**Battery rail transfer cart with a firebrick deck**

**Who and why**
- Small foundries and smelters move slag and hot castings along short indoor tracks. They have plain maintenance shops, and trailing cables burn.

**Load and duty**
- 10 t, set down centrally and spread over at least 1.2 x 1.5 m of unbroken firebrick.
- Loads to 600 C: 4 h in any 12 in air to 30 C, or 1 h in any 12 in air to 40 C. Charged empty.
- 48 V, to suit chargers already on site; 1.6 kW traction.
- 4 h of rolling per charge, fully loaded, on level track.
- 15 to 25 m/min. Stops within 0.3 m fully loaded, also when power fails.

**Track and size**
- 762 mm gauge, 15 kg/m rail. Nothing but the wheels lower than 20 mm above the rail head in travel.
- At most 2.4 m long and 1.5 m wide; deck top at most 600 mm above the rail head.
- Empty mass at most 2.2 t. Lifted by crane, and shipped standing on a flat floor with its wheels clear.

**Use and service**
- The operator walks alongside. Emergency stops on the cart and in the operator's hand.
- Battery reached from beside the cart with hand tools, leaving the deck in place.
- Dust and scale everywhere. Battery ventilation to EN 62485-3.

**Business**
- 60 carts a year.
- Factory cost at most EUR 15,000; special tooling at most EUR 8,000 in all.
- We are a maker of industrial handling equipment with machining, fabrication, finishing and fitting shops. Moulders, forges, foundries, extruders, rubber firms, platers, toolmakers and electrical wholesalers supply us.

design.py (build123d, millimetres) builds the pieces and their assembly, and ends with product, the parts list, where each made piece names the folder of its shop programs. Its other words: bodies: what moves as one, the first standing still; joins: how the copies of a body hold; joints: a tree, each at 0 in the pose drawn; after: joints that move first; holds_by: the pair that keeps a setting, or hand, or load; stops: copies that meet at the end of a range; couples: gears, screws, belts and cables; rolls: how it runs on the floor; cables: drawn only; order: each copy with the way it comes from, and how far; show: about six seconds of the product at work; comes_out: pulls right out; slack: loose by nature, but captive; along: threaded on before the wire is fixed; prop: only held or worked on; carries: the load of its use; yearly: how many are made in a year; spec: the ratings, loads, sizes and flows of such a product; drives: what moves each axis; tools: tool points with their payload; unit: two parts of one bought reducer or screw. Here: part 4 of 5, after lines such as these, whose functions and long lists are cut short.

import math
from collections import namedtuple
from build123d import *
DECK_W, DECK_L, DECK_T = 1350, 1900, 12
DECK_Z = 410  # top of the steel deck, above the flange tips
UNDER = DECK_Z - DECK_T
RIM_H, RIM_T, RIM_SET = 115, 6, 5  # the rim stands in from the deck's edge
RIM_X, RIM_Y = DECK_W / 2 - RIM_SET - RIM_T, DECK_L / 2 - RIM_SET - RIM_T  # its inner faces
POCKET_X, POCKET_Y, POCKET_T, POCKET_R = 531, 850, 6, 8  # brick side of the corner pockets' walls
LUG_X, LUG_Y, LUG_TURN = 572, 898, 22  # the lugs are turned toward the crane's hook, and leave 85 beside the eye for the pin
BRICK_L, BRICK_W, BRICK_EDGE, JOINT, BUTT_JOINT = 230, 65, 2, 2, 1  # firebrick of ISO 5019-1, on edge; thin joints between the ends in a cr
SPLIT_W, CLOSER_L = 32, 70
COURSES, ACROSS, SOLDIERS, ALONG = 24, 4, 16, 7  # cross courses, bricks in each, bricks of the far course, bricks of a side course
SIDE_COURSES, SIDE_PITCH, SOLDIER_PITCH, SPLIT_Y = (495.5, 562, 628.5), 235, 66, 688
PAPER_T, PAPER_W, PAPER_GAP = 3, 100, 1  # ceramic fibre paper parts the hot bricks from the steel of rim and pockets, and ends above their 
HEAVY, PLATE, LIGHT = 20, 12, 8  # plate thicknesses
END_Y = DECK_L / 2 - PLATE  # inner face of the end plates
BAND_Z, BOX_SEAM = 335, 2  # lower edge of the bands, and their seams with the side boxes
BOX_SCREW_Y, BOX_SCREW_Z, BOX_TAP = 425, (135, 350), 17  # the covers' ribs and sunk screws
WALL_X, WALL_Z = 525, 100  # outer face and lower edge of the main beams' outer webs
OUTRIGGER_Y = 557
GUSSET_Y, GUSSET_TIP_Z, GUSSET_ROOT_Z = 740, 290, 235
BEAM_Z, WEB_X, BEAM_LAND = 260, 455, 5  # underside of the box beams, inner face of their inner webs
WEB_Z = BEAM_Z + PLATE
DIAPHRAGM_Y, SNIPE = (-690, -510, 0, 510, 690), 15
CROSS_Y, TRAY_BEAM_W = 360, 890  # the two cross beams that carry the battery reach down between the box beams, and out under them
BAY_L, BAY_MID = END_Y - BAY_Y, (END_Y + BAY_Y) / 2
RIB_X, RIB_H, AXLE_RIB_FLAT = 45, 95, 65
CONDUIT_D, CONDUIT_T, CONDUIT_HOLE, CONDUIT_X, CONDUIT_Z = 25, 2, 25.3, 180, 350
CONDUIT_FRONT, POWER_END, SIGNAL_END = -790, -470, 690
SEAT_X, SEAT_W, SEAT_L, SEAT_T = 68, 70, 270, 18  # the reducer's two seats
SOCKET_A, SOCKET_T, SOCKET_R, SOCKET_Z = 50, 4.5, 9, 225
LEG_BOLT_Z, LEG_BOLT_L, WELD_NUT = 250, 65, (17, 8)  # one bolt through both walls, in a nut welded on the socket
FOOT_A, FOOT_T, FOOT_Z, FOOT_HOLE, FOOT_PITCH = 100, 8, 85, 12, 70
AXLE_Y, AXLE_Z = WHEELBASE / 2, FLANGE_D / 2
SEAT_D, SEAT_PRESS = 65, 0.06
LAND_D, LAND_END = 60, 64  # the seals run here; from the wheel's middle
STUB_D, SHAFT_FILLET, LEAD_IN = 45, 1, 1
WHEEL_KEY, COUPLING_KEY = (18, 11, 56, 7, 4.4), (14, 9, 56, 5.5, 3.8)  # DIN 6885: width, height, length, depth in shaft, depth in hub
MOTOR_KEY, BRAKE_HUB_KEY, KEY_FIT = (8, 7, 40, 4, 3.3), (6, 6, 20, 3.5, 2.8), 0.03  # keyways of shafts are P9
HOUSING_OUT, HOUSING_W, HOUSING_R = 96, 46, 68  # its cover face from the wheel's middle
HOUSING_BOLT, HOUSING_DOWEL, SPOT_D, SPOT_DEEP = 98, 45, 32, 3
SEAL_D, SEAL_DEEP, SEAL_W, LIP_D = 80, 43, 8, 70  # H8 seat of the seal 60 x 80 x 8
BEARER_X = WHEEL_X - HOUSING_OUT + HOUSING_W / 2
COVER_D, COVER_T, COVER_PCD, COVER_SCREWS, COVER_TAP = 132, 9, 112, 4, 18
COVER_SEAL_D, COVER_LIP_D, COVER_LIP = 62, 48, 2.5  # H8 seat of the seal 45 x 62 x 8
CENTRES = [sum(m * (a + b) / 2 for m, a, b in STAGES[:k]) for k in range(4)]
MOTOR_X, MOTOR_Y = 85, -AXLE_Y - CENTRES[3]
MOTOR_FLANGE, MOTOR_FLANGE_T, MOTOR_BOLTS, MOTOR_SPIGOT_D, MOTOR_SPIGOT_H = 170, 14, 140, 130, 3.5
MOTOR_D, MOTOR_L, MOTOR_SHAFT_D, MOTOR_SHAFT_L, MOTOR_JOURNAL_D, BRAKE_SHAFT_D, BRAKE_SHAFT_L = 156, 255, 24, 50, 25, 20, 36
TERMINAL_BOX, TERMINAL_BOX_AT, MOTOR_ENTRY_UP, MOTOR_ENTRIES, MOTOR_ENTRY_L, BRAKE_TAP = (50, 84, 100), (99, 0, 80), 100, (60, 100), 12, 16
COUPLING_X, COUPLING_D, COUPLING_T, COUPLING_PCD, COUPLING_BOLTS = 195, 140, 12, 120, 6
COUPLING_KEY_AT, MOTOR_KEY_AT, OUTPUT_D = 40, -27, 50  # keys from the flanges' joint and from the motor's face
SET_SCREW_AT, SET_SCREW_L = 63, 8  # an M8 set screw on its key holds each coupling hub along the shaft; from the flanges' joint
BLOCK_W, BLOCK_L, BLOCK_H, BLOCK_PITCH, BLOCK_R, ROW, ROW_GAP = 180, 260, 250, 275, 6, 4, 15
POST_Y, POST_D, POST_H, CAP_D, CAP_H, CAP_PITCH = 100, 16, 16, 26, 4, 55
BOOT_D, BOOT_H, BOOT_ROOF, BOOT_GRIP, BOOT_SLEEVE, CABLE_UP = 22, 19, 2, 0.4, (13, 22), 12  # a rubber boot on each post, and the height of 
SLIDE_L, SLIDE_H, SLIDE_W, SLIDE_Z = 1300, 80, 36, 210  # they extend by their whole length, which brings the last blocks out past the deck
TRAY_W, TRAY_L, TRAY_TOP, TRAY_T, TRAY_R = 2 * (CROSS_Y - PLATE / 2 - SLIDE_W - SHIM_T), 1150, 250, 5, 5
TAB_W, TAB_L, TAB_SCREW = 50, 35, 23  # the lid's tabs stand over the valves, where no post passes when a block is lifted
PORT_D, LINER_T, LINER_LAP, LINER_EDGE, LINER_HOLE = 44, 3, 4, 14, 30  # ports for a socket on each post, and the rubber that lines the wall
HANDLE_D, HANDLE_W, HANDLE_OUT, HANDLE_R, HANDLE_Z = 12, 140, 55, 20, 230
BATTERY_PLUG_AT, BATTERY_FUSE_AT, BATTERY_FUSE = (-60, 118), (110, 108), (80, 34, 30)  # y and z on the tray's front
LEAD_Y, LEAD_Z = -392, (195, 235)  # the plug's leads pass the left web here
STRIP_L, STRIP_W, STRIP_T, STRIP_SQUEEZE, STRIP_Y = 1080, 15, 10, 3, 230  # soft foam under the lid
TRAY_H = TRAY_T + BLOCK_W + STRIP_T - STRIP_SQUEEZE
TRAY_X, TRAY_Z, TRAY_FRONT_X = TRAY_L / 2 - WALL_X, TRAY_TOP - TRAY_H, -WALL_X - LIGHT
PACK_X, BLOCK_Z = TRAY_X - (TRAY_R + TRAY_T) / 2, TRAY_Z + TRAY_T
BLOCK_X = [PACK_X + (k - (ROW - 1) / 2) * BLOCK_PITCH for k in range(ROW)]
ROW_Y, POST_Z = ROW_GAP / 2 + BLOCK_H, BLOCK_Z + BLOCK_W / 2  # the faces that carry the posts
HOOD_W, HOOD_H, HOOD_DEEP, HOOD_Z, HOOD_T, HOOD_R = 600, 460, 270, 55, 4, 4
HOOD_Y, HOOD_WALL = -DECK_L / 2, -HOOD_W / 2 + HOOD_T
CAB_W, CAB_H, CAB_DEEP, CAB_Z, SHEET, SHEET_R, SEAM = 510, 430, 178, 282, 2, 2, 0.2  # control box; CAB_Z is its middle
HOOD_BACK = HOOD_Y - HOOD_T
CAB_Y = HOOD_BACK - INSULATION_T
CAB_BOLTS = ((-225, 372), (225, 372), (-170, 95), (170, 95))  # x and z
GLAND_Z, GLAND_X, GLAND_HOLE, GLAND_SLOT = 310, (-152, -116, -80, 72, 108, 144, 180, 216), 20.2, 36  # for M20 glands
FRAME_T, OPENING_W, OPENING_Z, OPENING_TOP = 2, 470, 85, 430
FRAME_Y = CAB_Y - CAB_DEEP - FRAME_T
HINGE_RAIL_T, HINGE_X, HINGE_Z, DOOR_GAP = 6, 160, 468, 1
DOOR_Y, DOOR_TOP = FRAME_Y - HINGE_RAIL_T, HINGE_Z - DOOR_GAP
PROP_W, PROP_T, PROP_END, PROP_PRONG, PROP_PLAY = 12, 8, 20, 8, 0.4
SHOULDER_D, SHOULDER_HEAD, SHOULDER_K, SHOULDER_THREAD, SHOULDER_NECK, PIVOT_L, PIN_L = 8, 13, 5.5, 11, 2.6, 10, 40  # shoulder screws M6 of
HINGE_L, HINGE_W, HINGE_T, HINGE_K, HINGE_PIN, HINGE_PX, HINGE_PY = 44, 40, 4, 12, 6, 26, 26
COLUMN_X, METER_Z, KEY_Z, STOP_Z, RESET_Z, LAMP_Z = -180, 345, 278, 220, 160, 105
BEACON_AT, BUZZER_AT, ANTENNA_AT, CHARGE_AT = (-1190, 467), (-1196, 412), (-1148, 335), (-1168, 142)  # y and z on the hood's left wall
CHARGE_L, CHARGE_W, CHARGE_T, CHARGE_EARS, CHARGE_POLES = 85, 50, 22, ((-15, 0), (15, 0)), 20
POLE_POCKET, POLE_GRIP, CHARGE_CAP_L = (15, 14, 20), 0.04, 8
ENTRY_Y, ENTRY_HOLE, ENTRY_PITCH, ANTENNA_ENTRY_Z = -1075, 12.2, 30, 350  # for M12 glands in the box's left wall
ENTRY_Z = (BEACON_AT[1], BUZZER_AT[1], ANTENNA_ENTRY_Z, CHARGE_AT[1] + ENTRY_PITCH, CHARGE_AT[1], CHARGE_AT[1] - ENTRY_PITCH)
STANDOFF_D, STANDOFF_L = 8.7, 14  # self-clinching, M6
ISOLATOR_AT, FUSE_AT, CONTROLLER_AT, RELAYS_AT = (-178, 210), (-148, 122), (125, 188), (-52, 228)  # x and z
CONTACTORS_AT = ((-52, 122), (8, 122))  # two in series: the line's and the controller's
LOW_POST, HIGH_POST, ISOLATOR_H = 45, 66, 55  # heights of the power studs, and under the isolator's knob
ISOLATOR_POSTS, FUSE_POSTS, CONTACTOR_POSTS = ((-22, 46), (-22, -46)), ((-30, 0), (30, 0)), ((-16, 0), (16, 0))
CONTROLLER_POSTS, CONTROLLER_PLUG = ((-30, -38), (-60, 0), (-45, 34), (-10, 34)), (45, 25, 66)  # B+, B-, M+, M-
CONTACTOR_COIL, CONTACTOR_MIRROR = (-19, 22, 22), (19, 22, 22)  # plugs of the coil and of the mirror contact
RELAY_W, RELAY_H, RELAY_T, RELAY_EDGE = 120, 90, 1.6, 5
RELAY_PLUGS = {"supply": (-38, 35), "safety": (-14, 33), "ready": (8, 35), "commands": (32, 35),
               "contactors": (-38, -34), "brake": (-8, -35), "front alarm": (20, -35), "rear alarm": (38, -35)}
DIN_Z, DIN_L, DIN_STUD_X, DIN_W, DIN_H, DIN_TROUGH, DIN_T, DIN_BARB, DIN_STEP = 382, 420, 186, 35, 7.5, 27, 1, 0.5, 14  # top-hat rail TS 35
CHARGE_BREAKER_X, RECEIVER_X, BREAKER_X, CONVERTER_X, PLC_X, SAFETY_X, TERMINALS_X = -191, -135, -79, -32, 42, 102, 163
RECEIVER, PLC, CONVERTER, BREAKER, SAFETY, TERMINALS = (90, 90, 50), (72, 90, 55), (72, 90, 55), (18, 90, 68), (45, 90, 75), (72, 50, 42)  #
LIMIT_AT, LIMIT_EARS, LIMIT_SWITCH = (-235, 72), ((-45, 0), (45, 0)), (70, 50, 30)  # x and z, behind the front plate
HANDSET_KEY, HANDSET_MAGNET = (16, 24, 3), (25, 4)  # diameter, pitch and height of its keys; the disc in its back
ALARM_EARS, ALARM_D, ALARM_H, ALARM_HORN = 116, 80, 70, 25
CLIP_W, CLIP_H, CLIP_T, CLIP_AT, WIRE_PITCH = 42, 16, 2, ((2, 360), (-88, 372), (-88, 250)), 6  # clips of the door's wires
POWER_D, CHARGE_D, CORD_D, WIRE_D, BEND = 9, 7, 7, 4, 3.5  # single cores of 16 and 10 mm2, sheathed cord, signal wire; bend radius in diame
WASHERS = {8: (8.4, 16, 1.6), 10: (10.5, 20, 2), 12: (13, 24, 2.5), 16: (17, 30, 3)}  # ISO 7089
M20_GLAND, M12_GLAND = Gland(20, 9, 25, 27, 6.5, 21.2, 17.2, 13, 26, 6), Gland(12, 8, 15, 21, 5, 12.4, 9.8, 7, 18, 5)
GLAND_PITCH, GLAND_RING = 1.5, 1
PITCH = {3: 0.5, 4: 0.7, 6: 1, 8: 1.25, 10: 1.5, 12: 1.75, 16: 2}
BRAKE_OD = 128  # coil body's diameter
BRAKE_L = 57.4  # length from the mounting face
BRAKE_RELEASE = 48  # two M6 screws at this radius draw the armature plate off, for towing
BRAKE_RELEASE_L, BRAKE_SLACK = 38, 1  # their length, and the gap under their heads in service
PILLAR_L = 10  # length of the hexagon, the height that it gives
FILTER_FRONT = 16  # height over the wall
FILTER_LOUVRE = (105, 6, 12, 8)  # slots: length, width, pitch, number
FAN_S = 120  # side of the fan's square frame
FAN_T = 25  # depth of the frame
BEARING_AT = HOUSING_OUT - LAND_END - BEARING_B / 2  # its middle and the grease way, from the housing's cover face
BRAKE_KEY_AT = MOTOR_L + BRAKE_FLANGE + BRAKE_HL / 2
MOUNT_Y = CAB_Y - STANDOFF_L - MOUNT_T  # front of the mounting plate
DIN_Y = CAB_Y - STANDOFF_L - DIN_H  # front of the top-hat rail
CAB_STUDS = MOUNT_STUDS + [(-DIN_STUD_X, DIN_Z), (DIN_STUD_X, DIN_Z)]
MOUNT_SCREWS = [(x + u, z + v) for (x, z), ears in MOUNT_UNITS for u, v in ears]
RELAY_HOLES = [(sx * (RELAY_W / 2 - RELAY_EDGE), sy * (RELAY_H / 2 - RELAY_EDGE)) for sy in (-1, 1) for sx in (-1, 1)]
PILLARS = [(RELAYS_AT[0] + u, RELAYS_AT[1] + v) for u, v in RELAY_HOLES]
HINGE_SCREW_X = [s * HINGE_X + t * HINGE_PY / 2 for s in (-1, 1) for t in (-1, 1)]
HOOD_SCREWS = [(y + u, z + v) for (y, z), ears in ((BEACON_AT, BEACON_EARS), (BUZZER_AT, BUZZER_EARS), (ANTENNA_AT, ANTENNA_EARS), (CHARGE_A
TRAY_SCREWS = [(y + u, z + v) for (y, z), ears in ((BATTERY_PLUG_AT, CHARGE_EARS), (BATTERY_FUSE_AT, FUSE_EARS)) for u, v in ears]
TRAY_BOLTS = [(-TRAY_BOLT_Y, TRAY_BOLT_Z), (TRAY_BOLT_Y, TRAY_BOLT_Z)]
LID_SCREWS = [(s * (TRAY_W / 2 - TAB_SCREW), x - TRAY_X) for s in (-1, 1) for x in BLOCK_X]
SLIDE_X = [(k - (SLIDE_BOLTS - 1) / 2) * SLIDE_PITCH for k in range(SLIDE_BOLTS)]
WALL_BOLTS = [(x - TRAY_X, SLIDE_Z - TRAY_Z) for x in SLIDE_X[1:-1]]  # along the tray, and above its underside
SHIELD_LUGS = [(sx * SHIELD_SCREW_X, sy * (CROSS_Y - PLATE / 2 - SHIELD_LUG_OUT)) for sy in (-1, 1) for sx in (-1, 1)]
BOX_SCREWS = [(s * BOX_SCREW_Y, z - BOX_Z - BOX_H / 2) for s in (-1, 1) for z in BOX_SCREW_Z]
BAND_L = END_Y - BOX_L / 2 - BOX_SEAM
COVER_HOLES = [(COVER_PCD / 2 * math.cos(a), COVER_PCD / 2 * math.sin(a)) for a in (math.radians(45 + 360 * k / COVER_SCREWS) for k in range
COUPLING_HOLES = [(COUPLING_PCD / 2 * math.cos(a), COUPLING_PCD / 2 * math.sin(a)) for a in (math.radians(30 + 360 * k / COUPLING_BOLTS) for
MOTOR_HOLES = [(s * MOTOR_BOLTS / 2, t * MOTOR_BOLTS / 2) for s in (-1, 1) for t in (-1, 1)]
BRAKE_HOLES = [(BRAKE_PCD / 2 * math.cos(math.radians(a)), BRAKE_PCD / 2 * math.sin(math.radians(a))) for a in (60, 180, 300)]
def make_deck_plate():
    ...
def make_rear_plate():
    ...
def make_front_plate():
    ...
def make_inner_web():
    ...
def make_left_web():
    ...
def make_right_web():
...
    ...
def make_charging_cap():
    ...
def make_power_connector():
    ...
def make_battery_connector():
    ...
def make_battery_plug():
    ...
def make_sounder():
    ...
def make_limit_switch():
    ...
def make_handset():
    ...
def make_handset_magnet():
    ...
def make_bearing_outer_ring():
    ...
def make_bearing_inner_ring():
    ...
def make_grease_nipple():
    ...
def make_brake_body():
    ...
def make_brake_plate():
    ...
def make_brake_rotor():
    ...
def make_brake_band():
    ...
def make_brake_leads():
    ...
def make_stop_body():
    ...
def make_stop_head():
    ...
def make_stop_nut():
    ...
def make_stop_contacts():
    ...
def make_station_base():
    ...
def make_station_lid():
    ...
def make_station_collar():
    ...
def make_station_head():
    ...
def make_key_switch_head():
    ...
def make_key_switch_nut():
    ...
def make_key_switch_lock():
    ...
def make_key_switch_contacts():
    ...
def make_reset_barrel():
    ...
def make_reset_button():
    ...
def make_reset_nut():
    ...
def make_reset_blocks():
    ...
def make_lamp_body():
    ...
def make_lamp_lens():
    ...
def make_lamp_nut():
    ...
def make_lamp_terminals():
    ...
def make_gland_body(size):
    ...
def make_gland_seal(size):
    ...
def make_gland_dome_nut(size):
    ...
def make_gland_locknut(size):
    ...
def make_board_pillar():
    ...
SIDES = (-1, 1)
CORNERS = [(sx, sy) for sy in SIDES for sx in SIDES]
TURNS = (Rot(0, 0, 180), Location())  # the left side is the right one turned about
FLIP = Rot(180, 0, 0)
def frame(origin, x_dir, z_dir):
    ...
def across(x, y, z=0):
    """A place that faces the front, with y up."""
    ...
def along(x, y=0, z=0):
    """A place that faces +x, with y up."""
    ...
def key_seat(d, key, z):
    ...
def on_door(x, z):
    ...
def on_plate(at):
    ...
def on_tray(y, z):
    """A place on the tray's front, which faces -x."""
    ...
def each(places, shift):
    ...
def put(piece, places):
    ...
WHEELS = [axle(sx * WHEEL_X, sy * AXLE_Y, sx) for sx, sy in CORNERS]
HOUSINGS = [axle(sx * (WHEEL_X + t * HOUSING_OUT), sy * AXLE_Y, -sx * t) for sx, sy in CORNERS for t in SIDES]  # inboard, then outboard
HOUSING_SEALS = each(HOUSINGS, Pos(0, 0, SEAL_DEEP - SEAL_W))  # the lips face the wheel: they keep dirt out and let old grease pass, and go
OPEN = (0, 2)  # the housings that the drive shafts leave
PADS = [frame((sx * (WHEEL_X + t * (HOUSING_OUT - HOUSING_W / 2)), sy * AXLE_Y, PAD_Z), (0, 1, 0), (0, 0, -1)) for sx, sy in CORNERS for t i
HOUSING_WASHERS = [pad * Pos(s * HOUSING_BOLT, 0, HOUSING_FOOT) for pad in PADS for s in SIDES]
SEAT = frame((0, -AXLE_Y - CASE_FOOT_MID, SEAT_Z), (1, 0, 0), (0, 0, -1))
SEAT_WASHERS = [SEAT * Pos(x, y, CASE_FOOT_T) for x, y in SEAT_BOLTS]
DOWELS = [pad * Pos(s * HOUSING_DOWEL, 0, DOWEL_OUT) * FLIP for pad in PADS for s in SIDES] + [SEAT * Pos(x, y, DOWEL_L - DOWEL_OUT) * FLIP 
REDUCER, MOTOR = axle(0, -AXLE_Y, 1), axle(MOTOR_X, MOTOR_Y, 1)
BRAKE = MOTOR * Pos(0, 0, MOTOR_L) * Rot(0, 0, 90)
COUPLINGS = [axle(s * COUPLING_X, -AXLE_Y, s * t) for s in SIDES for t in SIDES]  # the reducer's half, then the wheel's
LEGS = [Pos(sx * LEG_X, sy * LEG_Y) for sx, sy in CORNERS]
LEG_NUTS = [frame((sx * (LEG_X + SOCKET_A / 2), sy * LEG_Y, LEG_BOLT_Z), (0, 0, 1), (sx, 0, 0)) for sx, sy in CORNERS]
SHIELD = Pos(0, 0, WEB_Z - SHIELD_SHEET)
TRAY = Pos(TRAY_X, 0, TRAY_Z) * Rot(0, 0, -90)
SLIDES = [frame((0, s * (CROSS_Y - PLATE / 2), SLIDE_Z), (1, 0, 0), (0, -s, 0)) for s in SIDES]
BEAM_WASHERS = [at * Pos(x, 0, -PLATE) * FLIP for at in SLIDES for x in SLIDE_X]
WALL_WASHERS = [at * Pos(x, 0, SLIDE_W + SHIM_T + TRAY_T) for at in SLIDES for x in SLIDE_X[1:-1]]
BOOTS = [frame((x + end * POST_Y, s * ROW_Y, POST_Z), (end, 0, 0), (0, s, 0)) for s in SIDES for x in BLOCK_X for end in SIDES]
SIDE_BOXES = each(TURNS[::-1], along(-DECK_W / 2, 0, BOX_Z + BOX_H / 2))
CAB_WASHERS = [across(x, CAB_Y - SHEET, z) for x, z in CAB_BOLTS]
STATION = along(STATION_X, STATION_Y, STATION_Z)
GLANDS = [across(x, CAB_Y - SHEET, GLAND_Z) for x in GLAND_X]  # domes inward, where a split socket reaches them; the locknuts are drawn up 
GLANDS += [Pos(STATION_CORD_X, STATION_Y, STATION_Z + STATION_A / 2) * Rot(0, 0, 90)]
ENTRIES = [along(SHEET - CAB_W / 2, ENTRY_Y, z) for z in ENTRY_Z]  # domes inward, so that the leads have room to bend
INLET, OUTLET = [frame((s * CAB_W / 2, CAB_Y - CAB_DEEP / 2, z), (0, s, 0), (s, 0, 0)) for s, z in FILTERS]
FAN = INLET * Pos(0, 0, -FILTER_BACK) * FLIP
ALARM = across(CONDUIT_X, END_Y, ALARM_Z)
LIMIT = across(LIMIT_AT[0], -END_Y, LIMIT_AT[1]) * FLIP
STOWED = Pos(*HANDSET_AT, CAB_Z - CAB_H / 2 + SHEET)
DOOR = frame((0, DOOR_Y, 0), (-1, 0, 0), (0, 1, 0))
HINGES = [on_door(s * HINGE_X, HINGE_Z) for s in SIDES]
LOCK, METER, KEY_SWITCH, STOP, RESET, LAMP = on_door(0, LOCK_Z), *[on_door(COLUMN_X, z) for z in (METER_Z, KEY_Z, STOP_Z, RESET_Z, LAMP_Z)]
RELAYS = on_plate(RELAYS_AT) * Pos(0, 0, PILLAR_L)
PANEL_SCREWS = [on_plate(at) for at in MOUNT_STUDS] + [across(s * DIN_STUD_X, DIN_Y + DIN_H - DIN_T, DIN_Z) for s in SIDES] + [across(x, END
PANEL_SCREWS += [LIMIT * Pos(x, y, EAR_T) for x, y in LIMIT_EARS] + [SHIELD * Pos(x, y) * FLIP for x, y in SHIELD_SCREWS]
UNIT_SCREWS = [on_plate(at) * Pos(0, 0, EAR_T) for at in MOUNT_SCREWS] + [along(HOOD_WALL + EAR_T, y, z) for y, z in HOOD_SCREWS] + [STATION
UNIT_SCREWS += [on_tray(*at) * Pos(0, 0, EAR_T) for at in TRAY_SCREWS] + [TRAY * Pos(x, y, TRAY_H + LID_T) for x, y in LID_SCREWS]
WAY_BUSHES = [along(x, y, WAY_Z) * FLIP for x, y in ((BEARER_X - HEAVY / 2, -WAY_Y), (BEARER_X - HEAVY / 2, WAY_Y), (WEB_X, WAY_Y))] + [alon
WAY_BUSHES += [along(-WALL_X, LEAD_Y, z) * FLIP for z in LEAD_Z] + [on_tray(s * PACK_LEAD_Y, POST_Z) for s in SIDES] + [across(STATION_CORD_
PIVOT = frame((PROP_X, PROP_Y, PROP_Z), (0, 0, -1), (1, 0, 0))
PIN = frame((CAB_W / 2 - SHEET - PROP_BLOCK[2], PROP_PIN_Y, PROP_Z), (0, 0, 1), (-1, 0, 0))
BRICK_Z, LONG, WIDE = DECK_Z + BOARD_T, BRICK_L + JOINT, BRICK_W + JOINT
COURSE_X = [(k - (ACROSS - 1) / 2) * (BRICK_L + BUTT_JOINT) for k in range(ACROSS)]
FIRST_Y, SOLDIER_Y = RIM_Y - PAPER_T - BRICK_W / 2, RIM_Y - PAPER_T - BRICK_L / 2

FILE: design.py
OUTER_Y = [PAPER_T + BRICK_L / 2 - POCKET_Y + k * LONG for k in range(ALONG)]
CLOSER_Y = OUTER_Y[-1] + (BRICK_L + CLOSER_L) / 2 + JOINT
OUTER = [(s * x, way) for s in SIDES for x, way in zip(SIDE_COURSES[1:], SIDES)]  # neighbours start from opposite ends, so that the joints are staggered
BRICKS = [Pos(x, k * WIDE - FIRST_Y, BRICK_Z) for k in range(COURSES) for x in COURSE_X]
BRICKS += each([Pos((k - (SOLDIERS - 1) / 2) * SOLDIER_PITCH, SOLDIER_Y, BRICK_Z) for k in range(SOLDIERS)]
               + [Pos(s * SIDE_COURSES[0], k * SIDE_PITCH - SOLDIER_Y, BRICK_Z) for s in SIDES for k in range(ALONG)]
               + [Pos(x, way * y, BRICK_Z) for x, way in OUTER for y in OUTER_Y], Rot(0, 0, 90))

if __name__ == "__main__":
    assembly = Compound(children=[
        Pos(0, 0, UNDER) * make_deck_plate(),  # Deck plate-1
        across(0, -END_Y - PLATE / 2) * make_front_plate(),  # Front plate-1
        across(0, END_Y + PLATE / 2) * make_rear_plate(),  # Rear plate-1
        along(LIGHT / 2 - WALL_X) * make_left_web(),  # Left web-1
        along(WALL_X - LIGHT / 2) * make_right_web(),  # Right web-1
        *put(make_inner_web(), each(TURNS, along(WEB_X + LIGHT / 2))),  # Inner web
        *put(make_beam_flange(), each(TURNS, Pos(WEB_X - BEAM_LAND, 0, BEAM_Z))),  # Beam flange
        *put(make_diaphragm(), [across(s * (WEB_X + WALL_X) / 2, y, (UNDER + WEB_Z) / 2) for s in SIDES for y in DIAPHRAGM_Y]),  # Diaphragm
        across(0, 0) * make_cross_beam(),  # Cross beam-1
        *put(make_tray_beam(), [across(0, s * CROSS_Y) for s in SIDES]),  # Tray beam
        *put(make_shield_lug(), [Pos(x, y, WEB_Z) * TURNS[y > 0] for x, y in SHIELD_LUGS]),  # Shield lug
        SHIELD * make_heat_shield(),  # Heat shield-1
        *put(make_bearer(), [along(sx * BEARER_X, sy * BAY_MID) for sx, sy in CORNERS]),  # Bearer
        *put(make_deck_rib(), [along(sx * RIB_X, sy * BAY_MID) for sx, sy in CORNERS]),  # Deck rib
        *put(make_axle_rib(), [Pos(0, sy * AXLE_Y) * turn * across(0, 0) for sy in SIDES for turn in TURNS]),  # Axle rib
        *put(make_outrigger(), [turn * across(0, s * OUTRIGGER_Y) for turn in TURNS for s in SIDES]),  # Outrigger
        *put(make_cover_rib(), [turn * across(0, s * BOX_SCREW_Y) for turn in TURNS for s in SIDES]),  # Cover rib
        *put(make_gusset(), [Pos(0, sy * GUSSET_Y) * turn * across(0, 0) for sy in SIDES for turn in TURNS]),  # Gusset
        *put(make_side_band(), [along(sx * (DECK_W - LIGHT) / 2, sy * (END_Y - BAND_L / 2), (UNDER + BAND_Z) / 2) for sx, sy in CORNERS]),  # Side band
        STATION * FLIP * make_station_bracket(),  # Station bracket-1
        *put(make_side_box(), SIDE_BOXES),  # Side box
        *put(make_sunk_screw(6, 20), [at * Pos(x, y) * FLIP for at in SIDE_BOXES for x, y in BOX_SCREWS]),  # Side box screw, thread lock
        *put(make_side_rim(), each(TURNS, along(RIM_X + RIM_T / 2, 0, DECK_Z + RIM_H / 2))),  # Side rim
        *put(make_end_rim(), each(TURNS, across(0, RIM_Y + RIM_T / 2, DECK_Z))),  # End rim
        *put(make_pocket_wall(), [frame((sx * POCKET_X, sy * POCKET_Y, DECK_Z + RIM_H / 2), (sx, 0, 0), (0, sy, 0)) for sx, sy in CORNERS]),  # Pocket wall
        *put(make_lifting_lug(), [Pos(sx * LUG_X, sy * LUG_Y, DECK_Z) * Rot(0, 0, -sx * sy * LUG_TURN) * along(0) for sx, sy in CORNERS]),  # Lifting lug
        *put(make_bearing_pad(), PADS),  # Bearing pad
        *put(make_reducer_seat(), [SEAT * Pos(s * SEAT_X, 0) * Rot(0, 0, -90 * s) for s in SIDES]),  # Reducer seat
        across(-CONDUIT_X, POWER_END, CONDUIT_Z) * make_power_conduit(),  # Power conduit-1
        across(CONDUIT_X, SIGNAL_END, CONDUIT_Z) * make_signal_conduit(),  # Signal conduit-1
        *put(make_conduit_bush(), [across(s * CONDUIT_X, CONDUIT_FRONT, CONDUIT_Z) for s in SIDES] + [across(s * CONDUIT_X, y, CONDUIT_Z) * FLIP for s, y in zip(SIDES, (POWER_END, SIGNAL_END))]),  # Conduit bush
        *put(make_way_bush(), WAY_BUSHES),  # Cable bush
        *put(make_leg_socket(), LEGS),  # Leg socket
        *put(make_leg(), LEGS),  # Leg
        *put(make_foot(), each(LEGS, Pos(0, 0, FOOT_Z))),  # Foot
        *put(make_weld_nut(), LEG_NUTS),  # Leg nut
        *put(make_bolt(10, LEG_BOLT_L), each(LEG_NUTS, Pos(0, 0, WELD_NUT[1]))),  # Leg bolt, nylon patch
        *put(make_rim_insulation(), [frame((0, 0, DECK_Z + RIM_H - PAPER_W / 2), (sx, 0, 0), (0, 0, sx * sy)) for sx, sy in CORNERS]),  # Rim insulation
        Pos(0, 0, DECK_Z) * make_insulating_board(),  # Insulating board-1
        *put(make_brick(BRICK_L, BRICK_W), BRICKS),  # Firebrick
        *put(make_brick(BRICK_L, SPLIT_W), [Pos(x, SPLIT_Y, BRICK_Z) for x in COURSE_X]),  # Split brick
        *put(make_brick(BRICK_W, CLOSER_L), [Pos(x, way * CLOSER_Y, BRICK_Z) for x, way in OUTER]),  # Closer brick

        *put(make_wheel(), WHEELS),  # Wheel
        *put(make_drive_shaft(), WHEELS[:2]),  # Drive shaft
        *put(make_idle_shaft(), WHEELS[2:]),  # Idle shaft
        *put(make_key(WHEEL_KEY), each(WHEELS, key_seat(SEAT_D, WHEEL_KEY, 0))),  # Wheel key
        *put(make_bearing_housing(), HOUSINGS),  # Bearing housing
        *put(make_bearing_outer_ring(), each(HOUSINGS, Pos(0, 0, BEARING_AT))),  # Bearing outer ring
        *put(make_bearing_inner_ring(), each(HOUSINGS, Pos(0, 0, BEARING_AT))),  # Bearing inner ring
        *put(make_seal(LAND_D, SEAL_D), HOUSING_SEALS),  # Housing seal
        *put(make_blind_cover(), [at for k, at in enumerate(HOUSINGS) if k not in OPEN]),  # Blind cover
        *put(make_open_cover(), [HOUSINGS[k] for k in OPEN]),  # Open cover
        *put(make_seal(STUB_D, COVER_SEAL_D), [HOUSINGS[k] * Pos(0, 0, COVER_LIP - COVER_T) for k in OPEN]),  # Cover seal
        *put(make_bolt(8, 25), [at * Pos(x, y, -COVER_T) * FLIP for at in HOUSINGS for x, y in COVER_HOLES]),  # Cover bolt, thread lock
        *put(make_grease_nipple(), each(HOUSINGS, frame((0, HOUSING_R - SPOT_DEEP, BEARING_AT), (1, 0, 0), (0, 1, 0)))),  # Grease nipple
        *put(make_dowel(), DOWELS),  # Dowel pin
        *put(make_washer(16), HOUSING_WASHERS),  # Housing washer
        *put(make_bolt(16, 45), each(HOUSING_WASHERS, Pos(0, 0, WASHERS[16][2]))),  # Housing bolt, thread lock

        REDUCER * make_reducer_case(),  # Reducer case-1
        REDUCER * make_reducer_output(),  # Reducer output shaft-1
        REDUCER * Pos(0, CENTRES[1]) * make_layshaft(1),  # Reducer slow layshaft-1
        REDUCER * Pos(0, CENTRES[2]) * make_layshaft(2),  # Reducer fast layshaft-1
        REDUCER * Pos(0, CENTRES[3]) * make_reducer_input(),  # Reducer input shaft-1
        *put(make_washer(12), SEAT_WASHERS),  # Mounting washer
        *put(make_bolt(12, 40), each(SEAT_WASHERS, Pos(0, 0, WASHERS[12][2]))),  # Reducer bolt, thread lock
        *put(make_coupling_hub(), COUPLINGS),  # Coupling hub
        *put(make_coupling_sleeve(), COUPLINGS),  # Coupling sleeve
        *put(make_key(COUPLING_KEY), each(COUPLINGS, key_seat(STUB_D, COUPLING_KEY, COUPLING_KEY_AT))),  # Coupling key
        *put(make_set_screw(), each(COUPLINGS, key_seat(STUB_D, COUPLING_KEY, SET_SCREW_AT) * Pos(0, 0, COUPLING_KEY[1] + SET_SCREW_L))),  # Coupling set screw, thread lock
        *put(make_bolt(8, 35), [at * Pos(x, y, COUPLING_T) for at in COUPLINGS[::2] for x, y in COUPLING_HOLES]),  # Coupling bolt
        *put(make_nut(8, lock=True), [at * Pos(x, y, COUPLING_T) for at in COUPLINGS[1::2] for x, y in COUPLING_HOLES]),  # Coupling nut
        MOTOR * make_motor_stator(),  # Motor stator-1
        MOTOR * make_motor_rotor(),  # Motor rotor-1
        MOTOR * key_seat(MOTOR_SHAFT_D, MOTOR_KEY, MOTOR_KEY_AT) * make_key(MOTOR_KEY),  # Motor key-1
        *put(make_bolt(10, 30), [MOTOR * Pos(x, y, MOTOR_FLANGE_T) for x, y in MOTOR_HOLES]),  # Motor bolt, thread lock
        MOTOR * key_seat(BRAKE_SHAFT_D, BRAKE_HUB_KEY, BRAKE_KEY_AT) * make_key(BRAKE_HUB_KEY),  # Brake key-1
        BRAKE * make_brake_body(),  # Brake body-1
        BRAKE * make_brake_plate(),  # Brake plate-1
        BRAKE * Rot(0, 0, 180) * make_brake_rotor(),  # Brake rotor-1
        BRAKE * make_brake_leads(),  # Brake leads-1
        BRAKE * make_brake_band(),  # Brake band-1
        *put(make_brake_screw(BRAKE_RELEASE_L), [BRAKE * Pos(s * BRAKE_RELEASE, 0, BRAKE_L + BRAKE_SLACK) for s in SIDES]),  # Brake release screw
        *put(make_brake_screw(70), [MOTOR * Pos(x, y, MOTOR_L + BRAKE_L) for x, y in BRAKE_HOLES]),  # Brake screw, thread lock

        *put(make_slide_rail(), SLIDES),  # Slide fixed rail
        *put(make_slide_beam(), each(SLIDES, Pos(0, 0, SLIDE_W / 2))),  # Slide middle beam
        *put(make_slide_rail(), each(SLIDES, Pos(0, 0, SLIDE_W) * FLIP)),  # Slide moving rail
        *put(make_slide_shim(), each(SLIDES, Pos(0, 0, SLIDE_W))),  # Slide shim
        *put(make_washer(10), BEAM_WASHERS + WALL_WASHERS),  # Slide washer
        *put(make_bolt(10, 25), each(BEAM_WASHERS, Pos(0, 0, WASHERS[10][2]))),  # Fixed rail bolt, thread lock
        *put(make_bolt(10, 20), each(WALL_WASHERS, Pos(0, 0, WASHERS[10][2]))),  # Moving rail bolt, thread lock
        TRAY * make_battery_tray(),  # Battery tray-1
        along(TRAY_FRONT_X) * make_tray_front(),  # Tray front-1
        on_tray(0, HANDLE_Z) * make_tray_handle(),  # Tray handle-1
        *put(make_tray_liner(), [across(TRAY_X, s * (TRAY_W / 2 - TRAY_T - LINER_T / 2), TRAY_Z) for s in SIDES]),  # Tray liner
        *put(make_bolt(8, 20), [on_tray(*at) for at in TRAY_BOLTS]),  # Tray bolt, thread lock
        Pos(PACK_X, 0, BLOCK_Z) * Rot(0, 0, -90) * make_battery_locator(),  # Battery locator-1
        *put(make_battery_block(), [frame((x, s * ROW_GAP / 2, POST_Z), (0, 0, 1), (0, s, 0)) for s in SIDES for x in BLOCK_X]),  # Battery block
        *put(make_terminal_boot(), BOOTS),  # Terminal boot
        TRAY * Pos(0, 0, TRAY_H) * make_tray_lid(),  # Tray lid-1

        *put(make_foam_strip(), [Pos(PACK_X, s * STRIP_Y, TRAY_TOP) for s in SIDES]),  # Foam strip
        on_tray(*BATTERY_FUSE_AT) * make_battery_fuse(),  # Battery fuse-1
        on_tray(*BATTERY_PLUG_AT) * make_battery_connector(),  # Battery connector-1
        on_tray(*BATTERY_PLUG_AT) * Pos(0, 0, CHARGE_T) * make_battery_plug(),  # Battery plug-1

        Pos(0, HOOD_Y, HOOD_Z + HOOD_H) * FLIP * make_hood_shell(),  # Hood shell-1
        Pos(0, HOOD_Y, HOOD_Z) * make_hood_floor(),  # Hood floor-1
        across(0, HOOD_Y) * make_hood_back(),  # Hood back-1
        across(0, HOOD_BACK) * make_back_insulation(),  # Back insulation-1
        Pos(0, CAB_Y, HOOD_Z + HOOD_H - HOOD_T) * make_roof_insulation(),  # Roof insulation-1
        *put(make_cabinet_spacer(), [across(x, HOOD_BACK, z) for x, z in CAB_BOLTS]),  # Cabinet spacer
        across(0, CAB_Y, CAB_Z) * make_control_box(),  # Control box-1
        across(0, CAB_Y - CAB_DEEP) * make_box_frame(),  # Box frame-1
        across(0, FRAME_Y) * make_hinge_rail(),  # Hinge rail-1
        *put(make_washer(10), CAB_WASHERS),  # Cabinet washer
        *put(make_bolt(10, 35), each(CAB_WASHERS, Pos(0, 0, WASHERS[10][2]))),  # Cabinet bolt, thread lock
        *put(make_standoff(), [across(x, CAB_Y, z) for x, z in CAB_STUDS]),  # Standoff
        *put(make_gland_body(M20_GLAND), GLANDS),  # Gland body
        *put(make_gland_seal(M20_GLAND), GLANDS),  # Gland seal
        *put(make_gland_dome_nut(M20_GLAND), GLANDS),  # Gland dome nut
        *put(make_gland_locknut(M20_GLAND), GLANDS[:-1]),  # Gland locknut
        *put(make_gland_body(M12_GLAND), ENTRIES),  # Small gland body
        *put(make_gland_seal(M12_GLAND), ENTRIES),  # Small gland seal
        *put(make_gland_dome_nut(M12_GLAND), ENTRIES),  # Small gland dome nut
        *put(make_gland_locknut(M12_GLAND), ENTRIES),  # Small gland locknut
        INLET * make_air_filter(),  # Inlet filter-1
        FAN * make_cabinet_fan(),  # Cabinet fan-1
        OUTLET * make_air_filter(),  # Outlet filter-1
        across(0, MOUNT_Y) * make_mounting_plate(),  # Mounting plate-1
        across(0, DIN_Y, DIN_Z) * make_din_rail(),  # Top-hat rail-1
        *put(make_pan_screw(6, 12), PANEL_SCREWS),  # Panel screw, thread lock
        on_plate(ISOLATOR_AT) * make_isolator(),  # Isolator-1
        on_plate(ISOLATOR_AT) * make_isolator_knob(),  # Isolator knob-1
        on_plate(FUSE_AT) * make_fuse_holder(),  # Main fuse-1
        *put(make_contactor(), [on_plate(at) for at in CONTACTORS_AT]),  # Main contactor
        on_plate(CONTROLLER_AT) * make_controller(),  # Motor controller-1
        *put(make_pan_screw(4, 10), UNIT_SCREWS),  # Unit screw, nylon patch
        *put(make_board_pillar(), [on_plate(at) for at in PILLARS]),  # Board pillar
        RELAYS * make_relay_board(),  # Relay board-1
        *put(make_pan_screw(3, 6), [RELAYS * Pos(x, y, RELAY_T) for x, y in RELAY_HOLES]),  # Board screw, thread lock
        across(RECEIVER_X, DIN_Y, DIN_Z) * make_rail_unit(*RECEIVER),  # Radio receiver-1
        across(PLC_X, DIN_Y, DIN_Z) * make_rail_unit(*PLC),  # PLC-1
        across(CONVERTER_X, DIN_Y, DIN_Z) * make_rail_unit(*CONVERTER),  # Converter-1
        across(BREAKER_X, DIN_Y, DIN_Z) * make_rail_unit(*BREAKER),  # Control breaker-1
        across(CHARGE_BREAKER_X, DIN_Y, DIN_Z) * make_rail_unit(*BREAKER),  # Charging breaker-1
        across(SAFETY_X, DIN_Y, DIN_Z) * make_rail_unit(*SAFETY),  # Safety relay-1
        across(TERMINALS_X, DIN_Y, DIN_Z) * make_rail_unit(*TERMINALS),  # Terminal block-1
        STOWED * make_handset(),  # Radio handset-1
        STOWED * make_handset_magnet(),  # Handset magnet-1

        DOOR * make_door(),  # Door-1
        DOOR * Pos(0, 0, SHEET) * make_door_gasket(),  # Door gasket-1
        *put(make_clinch_nut(), [DOOR * Pos(-x, HINGE_Z - HINGE_PX / 2, SHEET) for x in HINGE_SCREW_X]),  # Clinch nut
        *put(make_hinge_leaf(1), HINGES),  # Hinge upper leaf
        *put(make_hinge_leaf(-1), HINGES),  # Hinge lower leaf
        *put(make_sunk_screw(4, 8), [on_door(x, HINGE_Z + s * HINGE_PX / 2) * Pos(0, 0, HINGE_T) for s in SIDES for x in HINGE_SCREW_X]),  # Hinge screw, thread lock
        *put(make_prop_block(), [PIVOT, PIN]),  # Prop block
        PIVOT * make_washer(8),  # Prop washer-1
        PIVOT * Pos(0, 0, (PIVOT_L + WASHERS[8][2] - PROP_T) / 2) * make_door_prop(),  # Door prop-1
        PIVOT * make_shoulder_screw(PIVOT_L),  # Prop pivot screw, thread lock-1
        PIN * make_shoulder_screw(PIN_L),  # Prop pin screw, thread lock-1
        *put(make_wire_clip(), [DOOR * Pos(-x, z, SHEET) for x, z in CLIP_AT]),  # Wire clip
        LOCK * make_lock_body(),  # Lock body-1
        LOCK * make_lock_nut(),  # Lock nut-1
        LOCK * make_lock_wing(),  # Lock wing-1
        LOCK * Rot(0, 0, 90) * make_lock_cam(),  # Lock cam-1
        METER * make_meter(),  # Battery meter-1
        METER * make_meter_face(),  # Meter face-1
        METER * make_meter_ring(),  # Meter ring-1
        KEY_SWITCH * make_key_switch_head(),  # Key switch head-1
        KEY_SWITCH * make_key_switch_lock(),  # Key switch key-1
        KEY_SWITCH * make_key_switch_nut(),  # Key switch nut-1
        KEY_SWITCH * make_key_switch_contacts(),  # Key switch contacts-1
        STOP * make_stop_body(),  # Emergency stop body-1
        STOP * make_stop_head(),  # Emergency stop head-1
        STOP * make_stop_nut(),  # Emergency stop nut-1
        STOP * make_stop_contacts(),  # Emergency stop contacts-1
        RESET * make_reset_barrel(),  # Reset barrel-1
        RESET * make_reset_button(),  # Reset button-1
        RESET * make_reset_nut(),  # Reset nut-1
        RESET * make_reset_blocks(),  # Reset contacts-1
        LAMP * make_lamp_body(),  # Fault lamp body-1
        LAMP * make_lamp_lens(),  # Fault lamp lens-1
        LAMP * make_lamp_nut(),  # Fault lamp nut-1
        LAMP * make_lamp_terminals(),  # Fault lamp terminals-1

        along(HOOD_WALL, *BEACON_AT) * make_beacon_base(),  # Beacon base-1
        along(HOOD_WALL, *BEACON_AT) * make_beacon_lens(),  # Beacon lens-1
        along(HOOD_WALL, *BUZZER_AT) * make_buzzer(),  # Buzzer-1
        along(HOOD_WALL, *ANTENNA_AT) * make_antenna(),  # Antenna-1
        along(HOOD_WALL, *CHARGE_AT) * make_power_connector(),  # Charging connector-1
        along(HOOD_WALL, *CHARGE_AT) * make_charging_cap(),  # Charging cap-1
        LIMIT * make_limit_switch(),  # Limit switch-1
        ALARM * make_sounder(),  # Rear sounder-1
        STATION * make_station_base(),  # Stop station base-1
        STATION * make_station_lid(),  # Stop station lid-1
        STATION * make_station_collar(),  # Stop station collar-1
        STATION * make_station_head(),  # Stop station head-1
    ])


# ==== Product
ORANGE, GREY, BLACK, FIRECLAY = "#f0400c paint", "#3c4442 paint", "black paint", "#e6cfd0 matt ceramic"
X, Y, Z, NX, NY, NZ = [1, 0, 0], [0, 1, 0], [0, 0, 1], [-1, 0, 0], [0, -1, 0], [0, 0, -1]


def made(finish, *names, material="mild steel S235", **more):
    return {name: {"folder": name.lower().replace(" ", "_"), "material": material, "finish": finish, **more} for name in names}


def unit(title, parts):
    """The pieces of one bought unit: material, finish, grams and threads of each."""
    return {name: {"bought": title, "material": material, "finish": finish, "grams": grams, **({"threads": threads} if threads else {})} for name, (material, finish, grams, *threads) in parts.items()}


def thread(d, start, end, male=False, pitch=None):
    start, end = [[0, 0, p] if isinstance(p, (int, float)) else list(p) for p in (start, end)]
    return {"male": male, "d": d, "pitch": pitch or PITCH[d], "from": start, "to": end}


def tapped(d, places, start, end):
    return [thread(d, (x, y, start), (x, y, end)) for x, y in places]


def gland_unit(name, size, thinnest, grams):
    body, seal, dome, nut = grams
    return unit(f"cable gland M{size.d} x {GLAND_PITCH}, cable {thinnest} to {size.cable} mm, nylon, IP68", {
        f"{name} body": ("pa6", "light grey", body, thread(size.d, GLAND_RING, GLAND_RING - size.thread, True, GLAND_PITCH)), f"{name} seal": ("rubber", "black", seal),
        f"{name} dome nut": ("pa6", "light grey", dome), f"{name} locknut": ("pa6", "light grey", nut, thread(size.d, -SHEET, -SHEET - size.nut, pitch=GLAND_PITCH))})


def copies(name, *numbers):
    return [f"{name}-{n}" for n in numbers]


def run(name, count, first=1):
    return copies(name, *range(first, first + count))


def ones(*names):
    return [f"{name}-1" for name in names]


def joined(kind, these, *those):
    """Each of these is joined to each of those."""
    return [[a, b, kind] for a in these for b in those]


def paired(kind, these, those):
    return [[a, b, kind] for a, b in zip(these, those)]


def twice(names):
    return [name for name in names for _ in SIDES]


def step(names, way=None, travel=None):
    return {"put": names, "from": way, "travel": travel} if way else {"put": names}


def from_below(names, *moves):
    return {"put": names, "path": [*moves, [0, 0, -340]]}


def group(name, way, travel, *steps):
    return [{"group": name, "steps": list(steps)}, step(["@" + name], way, travel)]


def cover(k):
    return f"Open cover-{OPEN.index(k) + 1}" if k in OPEN else f"Blind cover-{k + 1 - sum(n < k for n in OPEN)}"


SHAFTS = run("Drive shaft", 2) + run("Idle shaft", 2)
OUTER_WEBS = ones("Left web", "Right web")
END_PLATES = ones("Front plate", "Rear plate")
CROSS_BEAMS = ["Cross beam-1"] + run("Tray beam", 2)
LINING = run("Firebrick", len(BRICKS)) + run("Split brick", ACROSS) + run("Closer brick", len(OUTER))
REDUCER_PARTS = ones("Reducer case", "Reducer output shaft", "Reducer slow layshaft", "Reducer fast layshaft", "Reducer input shaft")
RAIL_UNITS = ones("Charging breaker", "Radio receiver", "Control breaker", "Converter", "PLC", "Safety relay", "Terminal block")
MOUNT_COUNT, HOOD_COUNT, TRAY_COUNT, LID_COUNT = len(MOUNT_SCREWS), len(HOOD_SCREWS), len(TRAY_SCREWS), len(LID_SCREWS)
BEAM_COUNT, WALL_COUNT = len(SLIDE_X), len(WALL_BOLTS)
STANDS = [f"{end} {side} leg" for end in ("front", "rear") for side in ("left", "right")]
LEG_FREE = 360 * math.ceil((LEG_BOLT_L - WELD_NUT[1] - SOCKET_T) / PITCH[10])  # turned back so far, a bolt has left its leg and is still in its nut
BOX_OFF, PLUG_OFF = SLIDE_L + 100, POLE_POCKET[2] + 5  # the side box is carried clear of the tray's way


def unscrews(name, at, way, d, length):
    """The joint of a screw that is taken out for service."""
    return {"name": name, "type": "screw", "on": "frame", "moves": name, "at": list(at.position), "axis": way, "pitch": PITCH[d], "range": [0, 360 * math.ceil(length / PITCH[d] + 1)], "comes_out": True}


def taken_out(joints):
    return {joint["name"]: joint["range"][1] for joint in joints}


BOX_SCREW_JOINTS = [unscrews(f"side box screw {k + 1}", SIDE_BOXES[0] * Pos(x, y), NX, 6, 20) for k, (x, y) in enumerate(BOX_SCREWS)]
TRAY_BOLT_JOINTS = [unscrews(f"tray bolt {k + 1}", on_tray(*at), NX, 8, 20) for k, at in enumerate(TRAY_BOLTS)]
BAY_OPEN = {**taken_out(BOX_SCREW_JOINTS), "left side box": BOX_OFF}
TRAY_FREE = {**BAY_OPEN, **taken_out(TRAY_BOLT_JOINTS), "battery plug": PLUG_OFF}


def turning(w):
    """What turns with wheel w."""
    return [f"Wheel-{w}", SHAFTS[w - 1], f"Wheel key-{w}", *run("Bearing inner ring", 2, 2 * w - 1)]


def gland(n, name="Gland"):
    return [f"{name} {part}-{n}" for part in ("body", "seal", "dome nut")]


def half_coupling(n, way):
    return [step([f"Coupling key-{n}"], Z, 20), step([f"Coupling hub-{n}", f"Coupling sleeve-{n}"], way, 80), step([f"Coupling set screw, thread lock-{n}"], Z, 20)]


def wheelset(w):
    side = CORNERS[w - 1][0]
    out, inward = [side, 0, 0], [-side, 0, 0]
    steps = [step([SHAFTS[w - 1]]), step([f"Wheel key-{w}"], Z, 20), step([f"Wheel-{w}"], out, 140)]
    for n, way, reach in ((2 * w - 1, inward, 160), (2 * w, out, 50)):
        nipple_way = [0, way[0], 0]
        steps += group(f"housing {n}", way, reach, step([f"Bearing housing-{n}"]), step([f"Housing seal-{n}"], way, 50), step([f"Grease nipple-{n}"], nipple_way, 15))
        steps += [step([f"Bearing outer ring-{n}", f"Bearing inner ring-{n}"], way, reach)]
        if n - 1 in OPEN:
            steps += group(f"sealed cover {w}", way, reach, step([cover(n - 1)]), step([f"Cover seal-{w}"], out, 20))
        else:
            steps += [step([cover(n - 1)], way, 20)]
        steps += [step(run("Cover bolt, thread lock", COVER_SCREWS, COVER_SCREWS * (n - 1) + 1), way, 30)]
    if w <= 2:
        steps += half_coupling(2 * w, inward)
    return group(f"wheelset {w}", NZ, 320, *steps)


def tray_wall(k, side):
    """The liner of a side wall, and its shim and slide, which are bolted on from inside."""
    inside = [run("Slide washer", WALL_COUNT, 2 * BEAM_COUNT + WALL_COUNT * k + 1), run("Moving rail bolt, thread lock", WALL_COUNT, WALL_COUNT * k + 1)]
    liner, *bolts = [{"put": names, "path": [[0, -side * 2 * TAB_L, 0], [0, 0, 260]]} for names in [[f"Tray liner-{k + 1}"]] + inside]
    return [liner, step([f"Slide shim-{k + 1}"], [0, side, 0], 20), step([f"Slide {member}-{k + 1}" for member in ("fixed rail", "middle beam", "moving rail")], [0, side, 0], 20), *bolts]


def panel_device(front, nut, back):
    return [step(ones(*front), NY, 50), step(ones(nut), Y, 50)] + [step(ones(name), Y, 50) for name in back]


def way_of(body, d, points):
    """Points and directions of a cable that runs from corner to corner, in bends of BEND diameters where there is room."""
    points = [Vector(p) for p in points]
    legs = [b - a for a, b in zip(points, points[1:])]
    marks = [(points[0], legs[0])]
    for k, (before, after) in enumerate(zip(legs, legs[1:])):
        room = min(before.length * (1 if k == 0 else 0.5), after.length * (1 if k == len(legs) - 2 else 0.5))
        lead = min(BEND * d * math.tan(math.radians(before.get_angle(after)) / 2), room)
        marks += [(points[k + 1] - before.normalized() * lead, before), (points[k + 1] + after.normalized() * lead, after)]
    marks.append((points[-1], legs[-1]))
    marks = [m for k, m in enumerate(marks) if k == 0 or (m[0] - marks[k - 1][0]).length > 0.5]
    return [[body, [round(v, 1) for v in p], [round(v, 3) for v in way.normalized()]] for p, way in marks]


def cable(d, colour, *points, door=(), on="frame"):
    return {"d": d, "finish": f"{colour} rubber", "through": way_of(on, d, points) + (way_of("door", d, door) if door else [])}


def post(at, offset, height):
    """A terminal of a unit on the mounting plate."""
    return Vector(at[0] + offset[0], MOUNT_Y - height, at[1] + offset[1])


def plug(name):
    return post(RELAYS_AT, RELAY_PLUGS[name], PILLAR_L + RELAY_T + PLUG_H)


def rail_terminal(x, size, right, up):
    """A terminal in the front of a unit on the top-hat rail."""
    return Vector(x + right, DIN_Y - size[2] + DIN_STEP, DIN_Z + up * 0.375 * size[1])


def forward(p, y):
    return Vector(p.X, y, p.Z)


def patch(a, b, y=None):
    """A wire between two terminals that face the door."""
    return cable(WIRE_D, "blue", a, forward(a, y or LOOM_Y), forward(b, y or LOOM_Y), b)


def battery_post(row, k, end):
    """Where the cable leaves a post of block k; end -1 is the one nearer the tray's front."""
    return Vector(BLOCK_X[k] + end * (POST_Y + POST_D / 2), row * (ROW_Y + CABLE_UP), POST_Z)


def pole(side, along_y):
    """A pole of the battery's connector: side -1 is the lower one, plus."""
    return Vector(TRAY_FRONT_X - CHARGE_T / 2, BATTERY_PLUG_AT[0] + along_y * CHARGE_L, BATTERY_PLUG_AT[1] + side * CHARGE_POLES / 2)


def pack_cable(colour, *points):
    return cable(POWER_D, colour, *points, on="tray")


def row_link():
    """Joins the two rows behind their far end."""
    a, b = [battery_post(row, ROW - 1, 1) for row in SIDES]
    return pack_cable("black", a, a + (LINK_OUT, 0, 0), b + (LINK_OUT, 0, 0), b)


def pack_lead(row, colour, *points):
    """From the first post of a row out through the tray's front."""
    start = battery_post(row, 0, -1)
    return pack_cable(colour, start, (LEAD_X, start.Y, POST_Z), *points)


def battery_lead(side, colour, *points):
    """From the battery's plug under the slide, then through the left web, the conduit and its gland."""
    start, x, z = pole(side, -0.5) - (CHARGE_T, 0, 0), -CONDUIT_X + side * (POWER_D + 1) / 2, LEAD_Z[side > 0]
    out, rise = LEAD_X + 15 - 15 * side, x - 70 - 15 * side
    lead = cable(POWER_D, colour, start, start - (0, 30, 0), (out, LEAD_Y + 90, start.Z), (out, LEAD_Y, start.Z), (out, LEAD_Y, z), (rise, LEAD_Y, z), (rise, LEAD_Y, CONDUIT_Z),
                 (x, LEAD_Y - 10, CONDUIT_Z), (x, POWER_END + 25, CONDUIT_Z), (x, CONDUIT_FRONT - 25, CONDUIT_Z), (GLAND_X[1 + (side > 0)], GLAND_Y, GLAND_Z), *points)
    lead["through"][0][0] = "battery plug"
    return lead


def motor_lead(k):
    entry = Vector(MOTOR_X + MOTOR_ENTRIES[k], MOTOR_Y + TERMINAL_BOX[1] / 2 + MOTOR_ENTRY_L, AXLE_Z + MOTOR_ENTRY_UP)
    end, x = post(CONTROLLER_AT, CONTROLLER_POSTS[2 + k], HIGH_POST), GLAND_X[3 + k]
    return cable(POWER_D, ("red", "black")[k], end, (x, end.Y, GLAND_Z), (x, GLAND_Y, GLAND_Z), entry + (0, -25, 65), entry + (0, 45, 65), entry + (0, 45, 0), entry)


def through_gland(k, start):
    return [start, forward(start, LOOM_Y), (GLAND_X[k], LOOM_Y, GLAND_Z), (GLAND_X[k], GLAND_Y, GLAND_Z)]


def through_conduit(side):
    x = CONDUIT_X + side * (CORD_D + 1) / 2
    return [(x, CONDUIT_FRONT - 25, CONDUIT_Z), (x, SIGNAL_END + 25, CONDUIT_Z)]


def from_hood(k, start, x):
    """From a unit on the hood's wall through its gland, as far as x."""
    return [start, (start[0], ENTRY_Y, ENTRY_Z[k]), (x, ENTRY_Y, ENTRY_Z[k])]


def door_wire(k, z, depth):
    """Hangs in a loop that is long enough for the open door, and runs through the door's clips to its device."""
    start, y, back = rail_terminal(TERMINALS_X, TERMINALS, 8 * k - 28, 1), DOOR_Y + SHEET + CLIP_T + WIRE_D / 2, DOOR_Y + depth + 25
    up, down, top = CLIP_AT[0][0] - (k - 2) * WIRE_PITCH, CLIP_AT[1][0] + (k - 2) * WIRE_PITCH, OPENING_TOP - 10 - k * WIRE_PITCH
    return cable(WIRE_D, "grey", start, forward(start, DOOR_LOOP_Y), (start.X, DOOR_LOOP_Y, DOOR_LOOP_Z - k * WIRE_PITCH), (up + 40, DOOR_LOOP_Y, DOOR_LOOP_Z - k * WIRE_PITCH),
                 door=[(up, y, CLIP_AT[0][1] - CLIP_H), (up, y, top), (down, y, top), (down, y, z), (down, back, z), (COLUMN_X, back, z), (COLUMN_X, DOOR_Y + depth, z)])


PLUG_H, LOOM_Y, GLAND_Y, DOOR_LOOP_Y, DOOR_LOOP_Z, LEAD_X, LEAD_OVER, LINK_OUT = 12, -1092, -900, -1115, 250, -608, 180, 45  # ways of the cables
ISOLATOR_IN, ISOLATOR_OUT = [post(ISOLATOR_AT, at, LOW_POST) for at in ISOLATOR_POSTS]
FUSE_IN, FUSE_OUT = [post(FUSE_AT, at, LOW_POST) for at in FUSE_POSTS]
LINE_IN, LINE_OUT, MAIN_IN, MAIN_OUT = [post(contactor, at, HIGH_POST) for contactor in CONTACTORS_AT for at in CONTACTOR_POSTS]
COILS, MIRRORS = [[post(contactor, at, at[2]) for contactor in CONTACTORS_AT] for at in (CONTACTOR_COIL, CONTACTOR_MIRROR)]
CONTROLLER_SIGNALS = post(CONTROLLER_AT, CONTROLLER_PLUG, CONTROLLER_PLUG[2])
CHARGE_IN, CHARGE_OUT, BREAKER_IN, BREAKER_OUT = [rail_terminal(x, BREAKER, 0, up) for x in (CHARGE_BREAKER_X, BREAKER_X) for up in SIDES]
LIMIT_LEAD = (LIMIT * Pos(0, -LIMIT_SWITCH[1] / 2, LIMIT_SWITCH[2] / 2)).position
ALARM_LEAD = (ALARM * Pos(0, ALARM_D / 2, ALARM_H / 2)).position
FAN_LEAD, FAN_TERMINAL = (FAN * Pos(0, -FAN_S / 2, FAN_T / 2)).position, rail_terminal(TERMINALS_X, TERMINALS, 20, -1)
AIR_IN, AIR_OUT = [list((at * Pos(0, FILTER_LOUVRE[2] / 2, FILTER_FRONT / 2)).position) for at in (INLET, OUTLET)]
PACK_FUSE_OUT, PACK_FUSE_IN = [Vector(TRAY_FRONT_X - BATTERY_FUSE[2] / 2, BATTERY_FUSE_AT[0] + s * BATTERY_FUSE[0] / 2, BATTERY_FUSE_AT[1]) for s in SIDES]
B_PLUS, B_MINUS = [post(CONTROLLER_AT, at, HIGH_POST) for at in CONTROLLER_POSTS[:2]]
BRAKE_LEADS = (BRAKE * Pos(0, -BRAKE_OD / 2 - 14, 0.6 * BRAKE_L)).position
CHARGE_X, CHARGE_Y = HOOD_WALL + CHARGE_T / 2, CHARGE_AT[0] + CHARGE_L / 2

product = {
    "name": "Battery rail transfer cart, 10 t, with firebrick deck",
    "yearly": 60,
    "pieces": {
        **made(ORANGE, "Deck plate", "Rear plate", "Left web", "Inner web", "Beam flange", "Diaphragm", "Cross beam", "Tray beam", "Bearer", "Deck rib", "Axle rib", "Outrigger", "Cover rib", "Gusset",
               "Side band", "Side box", "Side rim", "End rim", "Pocket wall", "Power conduit", "Signal conduit", "Leg socket", "Hood floor", "Hood back",
               "Front plate", "Right web", "Bearing pad", "Reducer seat", "Hood shell", "Station bracket", "Shield lug"),
        **made(ORANGE, "Lifting lug", material="structural steel S355"),
        **made(BLACK, "Leg", "Foot", "Battery tray", "Tray front", "Tray handle", "Battery locator"),
        **made("black rubber", "Tray liner", material="rubber EPDM"),
        **made("aluminium", "Tray lid", material="aluminium 5052-H32"),
        **made("zinc steel", "Heat shield", material="galvanised steel DX51D"),
        **made(GREY, "Control box", "Box frame", "Hinge rail", "Door", "Prop block"),
        **made("dark steel", "Wheel", material="alloy steel 42CrMo4"),
        **made("ground steel", "Drive shaft", "Idle shaft", material="alloy steel 42CrMo4"),
        **made(BLACK, "Bearing housing", material="ductile iron"),
        **made("blackened steel", "Blind cover", "Open cover"),
        **made("black foam", "Door gasket", material="foam"),
        **made("zinc steel", "Mounting plate", "Door prop", "Slide shim"),
        **made("green", "Relay board", material="FR4"),

        **{name: {"bought": size} for name, size in {
            "Leg bolt, nylon patch": f"ISO4017 M10x{LEG_BOLT_L}", "Cover bolt, thread lock": "ISO4017 M8x25", "Housing bolt, thread lock": "ISO4017 M16x45", "Housing washer": "ISO7089 M16",
            "Reducer bolt, thread lock": "ISO4017 M12x40", "Tray bolt, thread lock": "ISO4017 M8x20", "Mounting washer": "ISO7089 M12", "Coupling bolt": "ISO4017 M8x35", "Coupling nut": "ISO7040 M8",
            "Motor bolt, thread lock": "ISO4017 M10x30", "Brake screw, thread lock": "ISO4762 M6x70", "Coupling set screw, thread lock": f"ISO4026 M8x{SET_SCREW_L}",
            "Cabinet bolt, thread lock": "ISO4017 M10x35", "Cabinet washer": "ISO7089 M10", "Standoff": f"STANDOFF M6x{STANDOFF_L}", "Panel screw, thread lock": "ISO7045 M6x12",
            "Unit screw, nylon patch": "ISO7045 M4x10", "Board screw, thread lock": "ISO7045 M3x6", "Hinge screw, thread lock": "ISO10642 M4x8", "Clinch nut": "CLINCH M4",
            "Fixed rail bolt, thread lock": "ISO4017 M10x25", "Moving rail bolt, thread lock": "ISO4017 M10x20", "Slide washer": "ISO7089 M10",
            "Prop washer": "ISO7089 M8", "Handset magnet": "MAGNET {}x{}".format(*HANDSET_MAGNET)}.items()},
        "Side box screw, thread lock": {"bought": "ISO10642 M6x20", "material": "bolt steel 23MnB4", "finish": ORANGE},
        **unit("calcium silicate insulating board 65 mm, 900 C, 450 kg/m3, crushing strength 6 MPa, cut to size", {"Insulating board": ("calcium silicate ceramic", "white", 70400)}),
        **unit("ceramic fibre paper 3 mm, 1260 C, strip 100 wide, cut to length", {"Rim insulation": ("ceramic fibre paper", "white", 96)}),
        **unit("microporous insulating panel 12 mm, 0.025 W/m K, 950 C, in black glass cloth, cut to size", {"Roof insulation": ("microporous silica ceramic", "matt black", 320)}),
        **unit("microporous insulating panel 12 mm, 0.025 W/m K, 950 C, in black glass cloth, cut to size, with holes", {"Back insulation": ("microporous silica ceramic", "matt black", 770)}),
        **unit("round spacer M10 x 12, bore 10.5, outside 20, steel", {"Cabinet spacer": ("free-cutting steel 11SMnPb30", "zinc steel", 21)}),
        **unit("cabinet filter fan, cut-out 124, 55 m3/h, 24 V 5 W, IP54, with latch-on fan", {"Inlet filter": ("abs", "black plastic", 176), "Cabinet fan": ("PBT-GF30", "black plastic", 190)}),
        **unit("snap-in outlet filter 148.5 x 148.5 for a cut-out of 124, IP54", {"Outlet filter": ("abs", "black plastic", 176)}),
        **unit("firebrick 230 x 55 x 65, ISO 5019-1 halved lengthwise", {"Firebrick": ("fireclay ceramic", FIRECLAY, 1690)}),
        **unit("split firebrick 230 x 55 x 32, ISO 5019-1 halved lengthwise", {"Split brick": ("fireclay ceramic", FIRECLAY, 830)}),
        **unit("firebrick closer 70 x 55 x 65", {"Closer brick": ("fireclay ceramic", FIRECLAY, 515)}),
        **unit("parallel key DIN6885 A 18 x 11 x 56, steel C45", {"Wheel key": ("steel C45", "bright steel", 81)}),
        **unit("parallel key DIN6885 A 14 x 9 x 56, steel C45", {"Coupling key": ("steel C45", "bright steel", 52)}),
